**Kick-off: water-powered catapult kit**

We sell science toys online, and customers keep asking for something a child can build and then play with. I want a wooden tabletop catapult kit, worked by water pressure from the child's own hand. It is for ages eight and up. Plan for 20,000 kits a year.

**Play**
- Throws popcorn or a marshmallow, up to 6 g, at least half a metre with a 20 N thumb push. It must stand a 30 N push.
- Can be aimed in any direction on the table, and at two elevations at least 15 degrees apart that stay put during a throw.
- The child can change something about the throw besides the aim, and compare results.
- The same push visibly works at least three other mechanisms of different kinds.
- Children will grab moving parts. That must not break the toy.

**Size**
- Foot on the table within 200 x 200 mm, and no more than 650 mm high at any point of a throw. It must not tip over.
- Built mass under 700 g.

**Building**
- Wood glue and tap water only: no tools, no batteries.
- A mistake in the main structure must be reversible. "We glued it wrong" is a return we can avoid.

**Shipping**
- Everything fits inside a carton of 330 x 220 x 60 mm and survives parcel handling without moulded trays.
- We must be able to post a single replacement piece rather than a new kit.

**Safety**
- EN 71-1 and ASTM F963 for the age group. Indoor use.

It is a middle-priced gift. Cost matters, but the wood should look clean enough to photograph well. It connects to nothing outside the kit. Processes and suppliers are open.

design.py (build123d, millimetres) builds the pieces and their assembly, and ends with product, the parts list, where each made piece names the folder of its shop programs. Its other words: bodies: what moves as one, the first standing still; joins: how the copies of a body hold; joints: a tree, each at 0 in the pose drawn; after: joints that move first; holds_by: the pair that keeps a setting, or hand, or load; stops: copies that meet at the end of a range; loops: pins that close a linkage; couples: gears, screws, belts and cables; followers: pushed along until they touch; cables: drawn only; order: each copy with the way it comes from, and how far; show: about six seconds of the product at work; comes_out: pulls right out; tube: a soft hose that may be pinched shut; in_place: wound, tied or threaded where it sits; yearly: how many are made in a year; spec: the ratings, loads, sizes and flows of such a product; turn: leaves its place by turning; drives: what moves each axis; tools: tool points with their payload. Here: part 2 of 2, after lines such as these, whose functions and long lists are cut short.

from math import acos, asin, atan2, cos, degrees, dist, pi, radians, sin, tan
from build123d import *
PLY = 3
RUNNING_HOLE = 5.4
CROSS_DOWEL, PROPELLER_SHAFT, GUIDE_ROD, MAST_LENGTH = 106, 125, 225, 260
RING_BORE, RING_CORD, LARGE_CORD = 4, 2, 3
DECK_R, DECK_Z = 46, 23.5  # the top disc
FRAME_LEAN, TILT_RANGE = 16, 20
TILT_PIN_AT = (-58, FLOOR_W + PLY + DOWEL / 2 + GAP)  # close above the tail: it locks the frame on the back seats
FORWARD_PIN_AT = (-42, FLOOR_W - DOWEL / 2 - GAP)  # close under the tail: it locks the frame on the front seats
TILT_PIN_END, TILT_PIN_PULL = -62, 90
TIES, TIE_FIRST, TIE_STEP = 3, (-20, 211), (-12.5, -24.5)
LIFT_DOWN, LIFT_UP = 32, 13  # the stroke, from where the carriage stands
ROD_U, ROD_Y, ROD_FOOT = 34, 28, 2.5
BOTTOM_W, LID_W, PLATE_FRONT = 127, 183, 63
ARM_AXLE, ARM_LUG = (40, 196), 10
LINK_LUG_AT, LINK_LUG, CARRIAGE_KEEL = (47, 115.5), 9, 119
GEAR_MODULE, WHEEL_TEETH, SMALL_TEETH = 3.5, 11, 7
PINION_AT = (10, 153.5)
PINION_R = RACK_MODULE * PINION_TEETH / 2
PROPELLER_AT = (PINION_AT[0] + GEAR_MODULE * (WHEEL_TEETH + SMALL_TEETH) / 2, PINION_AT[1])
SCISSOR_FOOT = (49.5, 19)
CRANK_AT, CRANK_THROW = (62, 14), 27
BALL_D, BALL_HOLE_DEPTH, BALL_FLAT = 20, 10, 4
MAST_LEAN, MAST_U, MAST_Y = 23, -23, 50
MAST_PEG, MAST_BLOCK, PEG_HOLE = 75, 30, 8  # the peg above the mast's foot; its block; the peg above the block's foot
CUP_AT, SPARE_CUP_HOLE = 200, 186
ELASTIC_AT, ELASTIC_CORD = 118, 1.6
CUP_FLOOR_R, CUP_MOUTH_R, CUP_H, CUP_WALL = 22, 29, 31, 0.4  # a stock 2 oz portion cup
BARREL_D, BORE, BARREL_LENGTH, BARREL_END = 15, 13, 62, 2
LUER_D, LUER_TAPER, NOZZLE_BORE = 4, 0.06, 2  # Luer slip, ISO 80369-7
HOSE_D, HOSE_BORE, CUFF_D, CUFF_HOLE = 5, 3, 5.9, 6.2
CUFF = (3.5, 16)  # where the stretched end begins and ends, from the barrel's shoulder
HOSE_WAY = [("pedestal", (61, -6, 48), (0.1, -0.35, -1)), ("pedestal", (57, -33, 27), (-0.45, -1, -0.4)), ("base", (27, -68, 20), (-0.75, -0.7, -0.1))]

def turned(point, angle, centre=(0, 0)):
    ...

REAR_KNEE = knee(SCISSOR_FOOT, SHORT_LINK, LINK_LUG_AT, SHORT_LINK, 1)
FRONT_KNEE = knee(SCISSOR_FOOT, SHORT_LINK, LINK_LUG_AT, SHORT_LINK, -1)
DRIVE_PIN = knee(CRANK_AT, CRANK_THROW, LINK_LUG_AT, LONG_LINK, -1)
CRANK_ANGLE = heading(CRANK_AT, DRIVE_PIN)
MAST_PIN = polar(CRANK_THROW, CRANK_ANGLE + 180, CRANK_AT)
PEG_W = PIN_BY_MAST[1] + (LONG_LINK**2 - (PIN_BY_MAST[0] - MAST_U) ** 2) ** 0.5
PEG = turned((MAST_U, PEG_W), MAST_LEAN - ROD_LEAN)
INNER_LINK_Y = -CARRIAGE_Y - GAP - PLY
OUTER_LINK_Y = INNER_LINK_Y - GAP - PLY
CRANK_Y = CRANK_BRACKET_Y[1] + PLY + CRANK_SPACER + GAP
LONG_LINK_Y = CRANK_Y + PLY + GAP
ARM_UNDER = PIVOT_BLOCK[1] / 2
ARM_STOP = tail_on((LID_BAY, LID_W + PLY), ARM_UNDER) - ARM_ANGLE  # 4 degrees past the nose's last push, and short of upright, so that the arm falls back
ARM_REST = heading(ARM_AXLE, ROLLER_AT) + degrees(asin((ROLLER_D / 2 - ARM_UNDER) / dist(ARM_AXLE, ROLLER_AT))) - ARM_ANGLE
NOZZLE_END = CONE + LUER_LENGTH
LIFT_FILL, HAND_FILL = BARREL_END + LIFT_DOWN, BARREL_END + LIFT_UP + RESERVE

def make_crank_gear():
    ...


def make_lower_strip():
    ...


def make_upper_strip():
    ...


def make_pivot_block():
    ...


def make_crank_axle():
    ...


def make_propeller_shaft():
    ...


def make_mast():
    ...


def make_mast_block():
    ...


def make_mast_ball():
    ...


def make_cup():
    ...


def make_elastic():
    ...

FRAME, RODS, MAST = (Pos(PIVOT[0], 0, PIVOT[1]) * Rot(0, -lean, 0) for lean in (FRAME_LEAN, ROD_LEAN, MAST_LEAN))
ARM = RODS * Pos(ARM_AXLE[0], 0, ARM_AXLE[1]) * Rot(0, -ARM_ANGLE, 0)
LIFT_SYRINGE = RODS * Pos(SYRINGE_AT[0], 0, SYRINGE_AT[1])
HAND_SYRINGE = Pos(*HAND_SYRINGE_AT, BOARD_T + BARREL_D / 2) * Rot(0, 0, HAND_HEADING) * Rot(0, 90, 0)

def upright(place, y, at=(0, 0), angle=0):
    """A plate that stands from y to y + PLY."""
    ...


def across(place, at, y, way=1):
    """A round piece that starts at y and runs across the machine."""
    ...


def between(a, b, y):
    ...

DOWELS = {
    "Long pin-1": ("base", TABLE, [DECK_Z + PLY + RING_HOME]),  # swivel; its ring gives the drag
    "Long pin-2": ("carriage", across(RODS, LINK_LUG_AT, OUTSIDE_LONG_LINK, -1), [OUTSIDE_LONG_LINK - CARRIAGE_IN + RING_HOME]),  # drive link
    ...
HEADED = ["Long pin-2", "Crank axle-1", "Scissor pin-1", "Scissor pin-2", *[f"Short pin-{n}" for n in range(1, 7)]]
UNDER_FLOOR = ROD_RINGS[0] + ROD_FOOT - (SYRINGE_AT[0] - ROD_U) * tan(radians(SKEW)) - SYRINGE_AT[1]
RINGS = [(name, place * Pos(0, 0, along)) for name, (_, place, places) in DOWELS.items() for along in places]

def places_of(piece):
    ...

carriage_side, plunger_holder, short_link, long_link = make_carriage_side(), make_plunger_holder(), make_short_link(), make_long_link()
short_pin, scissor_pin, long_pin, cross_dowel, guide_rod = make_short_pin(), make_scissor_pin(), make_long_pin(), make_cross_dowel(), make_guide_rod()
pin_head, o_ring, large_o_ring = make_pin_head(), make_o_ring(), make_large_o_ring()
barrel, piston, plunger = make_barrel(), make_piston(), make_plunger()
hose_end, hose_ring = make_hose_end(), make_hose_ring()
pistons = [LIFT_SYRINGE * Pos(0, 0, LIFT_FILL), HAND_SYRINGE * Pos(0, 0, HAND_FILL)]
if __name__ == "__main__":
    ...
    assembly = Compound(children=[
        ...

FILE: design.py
        between(REAR_KNEE, LINK_LUG_AT, OUTER_LINK_Y) * short_link,  # Short link-2
        between(SCISSOR_FOOT, FRONT_KNEE, OUTER_LINK_Y) * short_link,  # Short link-3
        between(FRONT_KNEE, LINK_LUG_AT, INNER_LINK_Y) * short_link,  # Short link-4
        upright(RODS, CRANK_Y, CRANK_AT, CRANK_ANGLE) * make_crank_gear(),  # Crank gear-1
        between(DRIVE_PIN, LINK_LUG_AT, LONG_LINK_Y) * long_link,  # Long link-1
        between(MAST_PIN, PEG, LONG_LINK_Y) * long_link,  # Long link-2
        MAST * Pos(MAST_U, MAST_Y, PEG_W - MAST_PEG) * make_mast(),  # Mast-1
        MAST * Pos(MAST_U, MAST_Y, PEG_W - PEG_HOLE) * make_mast_block(),  # Mast block-1
        MAST * Pos(MAST_U, MAST_Y, PEG_W - MAST_PEG + MAST_LENGTH - BALL_HOLE_DEPTH + BALL_D / 2) * make_mast_ball(),  # Mast ball-1
        across(ARM, (0, 0), 0) * make_pivot_block(),  # Pivot block-1
        ARM * Pos(0, 0, ARM_UNDER) * make_lower_strip(),  # Lower strip-1
        ARM * Pos(0, 0, ARM_UNDER + PLY) * make_upper_strip(),  # Upper strip-1
        ARM * Pos(ELASTIC_AT, 0, ARM_UNDER + PLY) * Rot(0, 90, 0) * make_elastic(),  # Elastic-1
        ARM * Pos(CUP_AT, 0, ARM_UNDER + 2 * PLY) * make_cup(),  # Cup-1
        *[place * short_pin for place in places_of("Short pin")],  # Short pin
        *[place * scissor_pin for place in places_of("Scissor pin")],  # Scissor pin
        *[place * long_pin for place in places_of("Long pin")],  # Long pin
        *[place * cross_dowel for place in places_of("Cross dowel")],  # Cross dowel
        *[place * guide_rod for place in places_of("Guide rod")],  # Guide rod
        places_of("Crank axle")[0] * make_crank_axle(),  # Crank axle-1
        places_of("Propeller shaft")[0] * make_propeller_shaft(),  # Propeller shaft-1
        *[DOWELS[name][1] * pin_head for name in HEADED],  # Pin head
        *[place * o_ring for _, place in RINGS],  # O-ring
        *[place * barrel for place in (LIFT_SYRINGE, HAND_SYRINGE)],  # Syringe barrel
        *[place * piston for place in pistons],  # Syringe piston
        *[place * plunger for place in pistons],  # Syringe plunger
        *[place * hose_end for place in (LIFT_SYRINGE, HAND_SYRINGE)],  # Hose end
        *[LIFT_SYRINGE * Pos(0, 0, UNDER_FLOOR - k * RING_CORD) * hose_ring for k in range(2)],  # Hose ring
    ])


# ---- The product
def point(place, u=0, y=0, w=0):
    return [round(v, 3) for v in (place * Pos(u, y, w)).position]


def way(place, u=0, y=0, w=0):
    return [round(v, 5) for v in (place * Pos(u, y, w)).position - place.position]


def copies(piece, count):
    return [f"{piece}-{n + 1}" for n in range(count)]


def rings(dowel):
    return [f"O-ring-{n + 1}" for n, (name, _) in enumerate(RINGS) if name == dowel]


def head(dowel):
    return f"Pin head-{HEADED.index(dowel) + 1}"


def carried_by(body):
    """The dowels of a body, with their heads and O-rings."""
    dowels = [name for name, (owner, _, _) in DOWELS.items() if owner == body]
    return dowels + [head(name) for name in dowels if name in HEADED] + [ring for name in dowels for ring in rings(name)]


def made(material, finish, *names):
    return {name: {"folder": name.lower().replace(" ", "_"), "material": material, "finish": finish} for name in names}


def glued(piece, *others):
    return [[other, piece, "glue"] for other in others]


def pushed(piece, *others):
    return [[other, piece, "press"] for other in others]


def hinge(name, on, at, y=0, **more):
    return {"name": name, "type": "hinge", "on": on, "moves": name, "at": point(RODS, at[0], y, at[1]), "axis": NEAR, **more}


def loop(a, b, at, y):
    return {"between": [a, b], "at": point(RODS, at[0], y + PLY / 2, at[1]), "axis": NEAR}


def put(what, direction=None, travel=0):
    step = {"put": what if isinstance(what, list) else [what]}
    return {**step, "from": direction, "travel": travel} if direction else step


def headed_pin(dowel, travel):
    """The head is glued on, the pin goes through its holes, and its O-ring is pushed on from the other side."""
    place = DOWELS[dowel][1]
    return [{"group": dowel.lower(), "steps": [put(dowel), put(head(dowel), way(place, w=-1), 6)]},
            put("@" + dowel.lower(), way(place, w=-1), travel), put(rings(dowel), way(place, w=1), 8)]


def hose(start):
    """The hose's way, from that place on the lift syringe's nozzle to the same place on the hand syringe's."""
    return [["frame", point(LIFT_SYRINGE, w=start), BELOW], *[[body, list(at), list(direction)] for body, at, direction in HOSE_WAY],
            ["base", point(HAND_SYRINGE, w=start), TO_THUMB]]


NEAR, FAR, UP, DOWN = [0, -1, 0], [0, 1, 0], [0, 0, 1], [0, 0, -1]
AHEAD, BEHIND, ALONG, BELOW = way(RODS, u=1), way(RODS, u=-1), way(RODS, w=1), way(RODS, w=-1)
TO_THUMB = way(HAND_SYRINGE, w=1)
LIFT_FACE, HAND_FACE = point(LIFT_SYRINGE, w=LIFT_FILL), point(HAND_SYRINGE, w=HAND_FILL)
BETWEEN_PIN_HOLES = [(a + b) / 2 for a, b in zip(TILT_PIN_AT, turned(FORWARD_PIN_AT, -TILT_RANGE))]
WATER = "#4f8fc9 plastic"
SYRINGE = f"syringe 6 ml, Luer slip, bore {BORE}, barrel {BARREL_D} x {BARREL_LENGTH}, used as a water cylinder"
FRAME_SIDES = ["Rack side-1", "Mast side-1"]
CONNECTORS = copies("Long connector", 2) + copies("Short connector", 2)
BRACKETS = copies("Crank bracket", 2) + ["Scissor bracket-1"]
BODIES = {
    "base": ["Board-1", "Syringe barrel-2", "Hose end-2"],
    "pedestal": ["Toothed disc-1", "Top disc-1", *CONNECTORS, *copies("Pedestal side", 2)],
    "tilt pin": ["Bead-1"],
    "frame": [*FRAME_SIDES, "Frame floor-1", "Frame top-1", "Trip block-1", *copies("Tie", TIES), *copies("Large O-ring", 2), *BRACKETS,
              "Crank spacer-1", "Rack-1", *copies("Rack holder", 2), *copies("Mast guide", 2), "Syringe barrel-1", "Hose end-1", *copies("Hose ring", 2)],
    "carriage": [*copies("Carriage side", 2), "Carriage bottom-1", "Carriage top-1", *copies("Carriage key", 2), *copies("Plunger holder", 2), "Plunger lock-1",
                 "Roller-1", "Link spacer-1", "Syringe piston-1", "Syringe plunger-1"],
    "arm": ["Pivot block-1", "Lower strip-1", "Upper strip-1", "Elastic-1", "Cup-1"],
    "pinion": ["Pinion-1", "Gear wheel-1"],
    "propeller": ["Propeller-1", "Small gear-1"],
    "lower rear link": ["Short link-1"],
    "upper rear link": ["Short link-2"],
    "lower front link": ["Short link-3"],
    "upper front link": ["Short link-4"],
    "crank": ["Crank gear-1"],
    "drive link": ["Long link-1"],
    "mast link": ["Long link-2"],
    "mast": ["Mast-1", "Mast block-1", "Mast ball-1"],
    "hand plunger": ["Syringe piston-2", "Syringe plunger-2"],
}

product = {
    "name": "Hydraulic",
    "yearly": 20000,
    "pieces": {
        **made("MDF", "MDF", "Board"),
        **made("plywood", "plywood", "Toothed disc", "Top disc", "Long connector", "Short connector", "Pedestal side", "Rack side", "Mast side", "Frame floor",
               "Frame top", "Tie", "Crank bracket", "Scissor bracket", "Rack", "Rack holder", "Mast guide", "Carriage side", "Carriage bottom", "Carriage top",
               "Carriage key", "Plunger holder", "Plunger lock", "Pinion", "Gear wheel", "Small gear", "Propeller", "Short link", "Long link", "Crank gear", "Pin head",
               "Lower strip", "Upper strip"),
        **made("maple", "maple", "Short pin", "Scissor pin", "Long pin", "Crank axle", "Cross dowel", "Propeller shaft", "Guide rod", "Mast", "Roller",
               "Crank spacer", "Link spacer", "Mast block", "Trip block", "Pivot block", "Mast ball"),
        **made("cherry", "cherry", "Bead"),
        "Cup": {"bought": f"portion cup 2 oz (60 ml) with rolled rim, its floor punched {RUNNING_HOLE}", "material": "PP", "finish": "clear", "grams": 2.2},
        "O-ring": {"bought": f"ORING {RING_BORE}x{RING_CORD}"},
        "Large O-ring": {"bought": "nitrile O-ring 9 x 3, stretched over its tab", "material": "rubber NBR", "finish": "black rubber", "grams": 0.3},
        "Elastic": {"bought": "white elastic band, 1.6 mm", "material": "rubber NR", "finish": "#f0ece0 plastic", "grams": 0.2},
        "Syringe barrel": {"bought": SYRINGE, "material": "PP", "finish": "clear", "grams": 2.8},
        "Syringe piston": {"bought": SYRINGE, "material": "rubber", "finish": "black rubber", "grams": 0.9},
        "Syringe plunger": {"bought": SYRINGE, "material": "PP", "finish": "white plastic", "grams": 2},
        "Hose end": {"bought": f"soft PVC hose {HOSE_BORE} x {HOSE_D}, the end that is stretched over a Luer tip", "material": "PVC", "finish": "clear", "tube": HOSE_D, "grams": 0.3},
        "Hose ring": {"bought": f"nitrile O-ring {RING_BORE} x {RING_CORD}, stretched over the hose", "material": "rubber NBR", "finish": "black rubber", "grams": 0.1},
    },
    "bodies": {body: members + carried_by(body) for body, members in BODIES.items()},
    "joins": [
        *glued("Board-1", "Long pin-1"), ["Syringe barrel-2", "Board-1", "rests"],
        # Pedestal, frame and carriage are pushed together dry, and come apart again; the large O-rings keep the sides against the floor's shoulders.
        *pushed("Top disc-1", *CONNECTORS, *copies("Pedestal side", 2)), *pushed("Toothed disc-1", *CONNECTORS),
        *[join for side in FRAME_SIDES for join in pushed(side, "Frame floor-1", "Frame top-1", *copies("Tie", TIES))],
        *pushed("Frame top-1", "Trip block-1"), *pushed("Frame floor-1", *BRACKETS), *glued("Crank bracket-2", "Crank spacer-1"),
        *pushed("Rack side-1", *copies("Rack holder", 2)), *pushed("Rack-1", *copies("Rack holder", 2)), *pushed("Mast side-1", *copies("Mast guide", 2)),
        *pushed("Carriage bottom-1", *copies("Carriage side", 2), *copies("Plunger holder", 2)),
        *pushed("Carriage top-1", *copies("Carriage side", 2), *copies("Carriage key", 2)),
        *pushed("Carriage side-1", "Carriage key-1"), *pushed("Carriage side-2", "Carriage key-2"),
        *pushed("Plunger lock-1", *copies("Plunger holder", 2)), *glued("Cross dowel-4", "Roller-1"), *glued("Cross dowel-2", "Bead-1"),
        *glued("Lower strip-1", "Pivot block-1"), ["Elastic-1", "Lower strip-1", "tie"], ["Elastic-1", "Upper strip-1", "tie"],
        # Each shaft has one wheel glued and one pushed on, which slips if the propeller is held or turned.
        *glued("Cross dowel-5", "Pinion-1"), *pushed("Cross dowel-5", "Gear wheel-1"),
        *glued("Propeller shaft-1", "Small gear-1"), *pushed("Propeller shaft-1", "Propeller-1"),
        *glued("Mast-1", "Mast block-1", "Mast ball-1"), *glued("Mast block-1", "Short pin-7"),
        *[[head(name), name, "glue"] for name in HEADED],
        *[join for name in DOWELS for join in pushed(name, *rings(name))], *pushed("Frame floor-1", *copies("Large O-ring", 2)),
        *pushed("Syringe barrel-1", "Hose end-1"), *pushed("Syringe barrel-2", "Hose end-2"), *pushed("Hose end-1", *copies("Hose ring", 2)),
    ],
    "joints": [
        # No stop: it turns all round only if the hand syringe is carried round with its hose
        {"name": "swivel", "type": "hinge", "on": "base", "moves": "pedestal", "at": [0, 0, DECK_Z], "axis": UP, "holds_by": [*rings("Long pin-1"), "Top disc-1"]},
        # The pin is pulled out, and the half turn carries it from the back hole to the forward one, where it locks the full tilt.
        {"name": "tilt pin", "type": "turn-slide", "on": "pedestal", "moves": "tilt pin", "at": point(FRAME, BETWEEN_PIN_HOLES[0], 0, BETWEEN_PIN_HOLES[1]), "axis": NEAR,
         "range": {"slide": [0, TILT_PIN_PULL], "turn": [0, 180]}, "after": {"tilt pin.slide": TILT_PIN_PULL}, "comes_out": True},
        {"name": "tilt", "type": "hinge", "on": "pedestal", "moves": "frame", "at": point(FRAME), "axis": FAR, "range": [0, TILT_RANGE],
         "after": {"tilt pin.slide": TILT_PIN_PULL}, "holds_by": ["Cross dowel-2", "Frame floor-1"]},
        {"name": "lift", "type": "slide", "on": "frame", "moves": "carriage", "at": point(RODS, ROD_U, 0, BOTTOM_W), "axis": ALONG, "range": [-LIFT_DOWN, LIFT_UP],
         "after": {"tilt": 0}},
        {"name": "hand plunger", "type": "slide", "on": "base", "moves": "hand plunger", "at": point(HAND_SYRINGE), "axis": way(HAND_SYRINGE, w=-1),
         "range": [-LIFT_DOWN, LIFT_UP]},
        hinge("arm", "carriage", ARM_AXLE, range=[round(ARM_REST, 2), round(ARM_STOP, 2)]),
        hinge("pinion", "carriage", PINION_AT),
        hinge("propeller", "carriage", PROPELLER_AT),
        hinge("lower rear link", "frame", SCISSOR_FOOT, INNER_LINK_Y + PLY / 2),
        hinge("upper rear link", "lower rear link", REAR_KNEE, OUTER_LINK_Y + PLY / 2),
        hinge("lower front link", "frame", SCISSOR_FOOT, OUTER_LINK_Y + PLY / 2),
        hinge("upper front link", "lower front link", FRONT_KNEE, OUTER_LINK_Y + PLY / 2),
        hinge("crank", "frame", CRANK_AT, CRANK_Y + PLY / 2),
        hinge("drive link", "crank", DRIVE_PIN, LONG_LINK_Y + PLY / 2),
        hinge("mast link", "crank", MAST_PIN, LONG_LINK_Y + PLY / 2),
        {"name": "mast", "type": "slide", "on": "frame", "moves": "mast", "at": point(MAST, MAST_U, MAST_Y, PEG_W), "axis": way(MAST, w=1), "range": [-23, 30]},
    ],
    "stops": [
        {"joint": "tilt", "at": 0, "between": ["Frame floor-1", "Pedestal side-1"]},
        {"joint": "tilt", "at": TILT_RANGE, "between": ["Frame floor-1", "Pedestal side-1"]},
        {"joint": "lift", "at": -LIFT_DOWN, "between": ["Syringe piston-1", "Syringe barrel-1"]},
        {"joint": "lift", "at": LIFT_UP, "between": ["Carriage top-1", "Trip block-1"]},
        {"joint": "arm", "at": round(ARM_REST, 2), "between": ["Lower strip-1", "Roller-1"]},
        {"joint": "arm", "at": round(ARM_STOP, 2), "between": ["Lower strip-1", "Carriage top-1"]},
    ],
    "loops": [
        loop("upper rear link", "carriage", LINK_LUG_AT, OUTER_LINK_Y),
        loop("upper front link", "carriage", LINK_LUG_AT, INNER_LINK_Y),
        loop("drive link", "carriage", LINK_LUG_AT, LONG_LINK_Y),
        loop("mast link", "mast", PEG, LONG_LINK_Y),
    ],
    "couples": [
        {"follows": "hand plunger", "drive": "lift", "ratio": 1, "cable": True},
        {"follows": "pinion", "drive": "lift", "ratio": degrees(1 / PINION_R), "between": ["Pinion-1", "Rack-1"]},
        {"follows": "propeller", "drive": "pinion", "ratio": -WHEEL_TEETH / SMALL_TEETH, "between": ["Small gear-1", "Gear wheel-1"]},
    ],
    "followers": [{"joint": "arm", "between": ["Lower strip-1", "Trip block-1"], "toward": -1}],
    # A thumb's 20 N, 30 N at most, less 5 N for the two pistons' friction; the nozzles limit the speed.
    "drives": [{"joint": "lift", "by": ["Syringe barrel-1", "Syringe plunger-1"], "rated": 15, "peak": 25, "speed": 170}],
    "tools": [{"on": "Cup-1", "at": point(ARM, CUP_AT, 0, ARM_UNDER + CUP_H / 2), "payload_kg": 0.006}],
    # Nothing is electric. The one supply is the hand syringe: 6 ml of blue water through a 3 x 5 PVC hose to the lift syringe.
    # Only the first is the hose. The others are its water, from piston to piston, in the hose and in the two barrels
    "cables": [
        {"d": HOSE_D, "finish": "clear", "through": hose(-CUFF[1])},
        {"d": NOZZLE_BORE, "finish": WATER, "through": [["carriage", LIFT_FACE, BELOW], *hose(-CUFF[1]), ["hand plunger", HAND_FACE, TO_THUMB]]},
        {"d": HOSE_BORE, "finish": WATER, "through": hose(-NOZZLE_END)},
        {"d": BORE - 0.4, "finish": WATER, "through": [["carriage", LIFT_FACE, BELOW], ["frame", point(LIFT_SYRINGE), BELOW]]},
        {"d": BORE - 0.4, "finish": WATER, "through": [["base", point(HAND_SYRINGE), TO_THUMB], ["hand plunger", HAND_FACE, TO_THUMB]]},
    ],
    "order": [
        put("Board-1"), put("Long pin-1", UP, 15),
        {"group": "pedestal", "steps": [
            put("Top disc-1"), *[put(name, way(Rot(0, 0, a), u=1), 40) for name, a in zip(CONNECTORS, (0, 180, 90, 270))],
            put("Toothed disc-1", DOWN, 10), put(copies("Pedestal side", 2), [-1, 0, 0], 110)]},
        put("@pedestal", UP, 30), put(rings("Long pin-1"), UP, 8),
        {"group": "rack", "steps": [put("Rack-1"), put(copies("Rack holder", 2), BEHIND, 45)]},
        {"group": "mast", "steps": [
            put("Mast-1"), put("Mast block-1", way(MAST, w=-1), 95), put("Short pin-7", FAR, 8),
            put("Mast guide-1", way(MAST, w=-1), 50), put("Mast guide-2", way(MAST, w=1), 120), put("Mast ball-1", way(MAST, w=1), 20)]},
        {"group": "frame", "steps": [
            put("Rack side-1"), put(["Frame floor-1", "Frame top-1"], FAR, 15), put("Mast side-1", FAR, 15),
            put("Large O-ring-1", NEAR, 10), put("Large O-ring-2", FAR, 10), put("Trip block-1", way(FRAME, w=-1), 10),
            put(copies("Tie", TIES), way(FRAME, u=-1), 25), put("@rack", NEAR, 10), put("@mast", FAR, 10), put(BRACKETS, way(FRAME, u=1), 25)]},
        put("@frame", way(FRAME, w=1), 60),
        put("Cross dowel-1", NEAR, 100), put(rings("Cross dowel-1")[0], NEAR, 16), put(rings("Cross dowel-1")[1], FAR, 16),
        {"group": "tilt pin", "steps": [put("Cross dowel-2"), put("Bead-1", NEAR, 20)]}, put("@tilt pin", NEAR, TILT_PIN_PULL),
        {"put": ["Syringe barrel-1", "Syringe piston-1", "Syringe plunger-1"], "path": [way(RODS, w=20), way(RODS, u=60)]},
        *[put(name, BELOW, 15) for name in ["Hose end-1", *copies("Hose ring", 2)]],
        {"group": "arm", "steps": [
            put("Lower strip-1"), put("Pivot block-1", way(ARM, w=-1), 10), put("Upper strip-1", way(ARM, w=1), 10), *headed_pin("Short pin-5", 15),
            {"put": ["Elastic-1"], "in_place": "wound"}, put("Cup-1", way(ARM, w=1), 10), *headed_pin("Short pin-6", 40),
            put("Cross dowel-3", NEAR, 65), put(rings("Cross dowel-3")[0], NEAR, 50), put(rings("Cross dowel-3")[1], FAR, 50)]},
        {"group": "roller", "steps": [put("Cross dowel-4"), put("Roller-1", NEAR, 70)]},
        {"group": "carriage", "steps": [
            put("Carriage side-1"), put("@arm", FAR, 20), put("@roller", FAR, 20), put("Carriage side-2", FAR, 20),
            put("Carriage bottom-1", BEHIND, 80), put("Carriage top-1", BEHIND, 80), put(copies("Carriage key", 2), ALONG, 20), put(copies("Plunger holder", 2), AHEAD, 40),
            put([rings("Cross dowel-3")[2], rings("Cross dowel-4")[0]], NEAR, 12), put([rings("Cross dowel-3")[3], rings("Cross dowel-4")[1]], FAR, 12)]},
        put("@carriage", AHEAD, 70),
        {"put": ["Plunger lock-1"], "path": [way(RODS, y=-18.5), way(RODS, w=-15), way(RODS, y=-60)]},
        put(copies("Guide rod", 2), ALONG, 240),
        put([rings(name)[0] for name in copies("Guide rod", 2)], BELOW, 6), put([rings(name)[1] for name in copies("Guide rod", 2)], ALONG, 6),
        {"group": "pinion", "steps": [put("Cross dowel-5"), put(rings("Cross dowel-5")[0], NEAR, 12), put("Pinion-1", NEAR, 6)]},
        put("@pinion", NEAR, 110), put("Gear wheel-1", FAR, 15), put(rings("Cross dowel-5")[1], FAR, 10),
        {"group": "propeller shaft", "steps": [put("Propeller shaft-1"), put(rings("Propeller shaft-1")[1], FAR, 12), put("Small gear-1", NEAR, 120)]},
        put("@propeller shaft", FAR, 125), put(rings("Propeller shaft-1")[0], NEAR, 30),
        put("Crank spacer-1", FAR, 10), put("Crank gear-1", FAR, 15), *headed_pin("Crank axle-1", 55),
        put("Link spacer-1", FAR, 15), put(copies("Long link", 2), FAR, 15), put(rings("Short pin-7"), FAR, 8),
        *headed_pin("Long pin-2", 35), *headed_pin("Short pin-3", 15), *headed_pin("Short pin-4", 15),
        {"group": "rear links", "steps": [put("Short link-1"), put("Short link-2", NEAR, 10), *headed_pin("Short pin-1", 15)]},
        {"group": "front links", "steps": [put("Short link-4"), put("Short link-3", NEAR, 10), *headed_pin("Short pin-2", 15)]},
        put("@rear links", NEAR, 30), put("@front links", AHEAD, 40),
        *headed_pin("Scissor pin-1", 25), *headed_pin("Scissor pin-2", 25),
        put("Propeller-1", NEAR, 10),
        put(["Syringe barrel-2", "Syringe piston-2", "Syringe plunger-2"], UP, 20), put("Hose end-2", way(HAND_SYRINGE, w=-1), 15),
    ],
    "show": [{"move": {"swivel": swivel, "tilt pin.slide": pull, "tilt pin.turn": carry, "tilt": tilt, "lift": lift}, "seconds": seconds}
             for swivel, pull, carry, tilt, lift, seconds in (
        (0, 0, 0, 0, -LIFT_DOWN, 1), (0, 0, 0, 0, LIFT_UP, 0.5), (-20, 0, 0, 0, -LIFT_DOWN, 1), (-20, TILT_PIN_PULL, 0, 0, -LIFT_DOWN, 0.4),
        (-20, TILT_PIN_PULL, 180, TILT_RANGE, -LIFT_DOWN, 0.5), (-20, 0, 180, TILT_RANGE, -LIFT_DOWN, 0.4), (-20, 0, 180, TILT_RANGE, LIFT_UP, 0.5),
        (-20, 0, 180, TILT_RANGE, 0, 0.5), (-20, TILT_PIN_PULL, 180, TILT_RANGE, 0, 0.4), (0, TILT_PIN_PULL, 0, 0, 0, 0.6), (0, 0, 0, 0, 0, 0.4))],
    "spec": {
        "grams": 600,
        "work": [{"drive": "lift", "by": "fluid", "out": "arm", "travel": 60, "rated": 15}],
        "loads": [{"in": "Syringe barrel-1", "bar": 2.1}, {"on": "Cup-1", "newtons": 0.06, "way": DOWN}],
        "flows": [{"of": "water", "bar": 2.1, "in": point(HAND_SYRINGE, w=BARREL_END), "out": point(LIFT_SYRINGE, w=BARREL_END), "bore": NOZZLE_BORE}],
    },
}
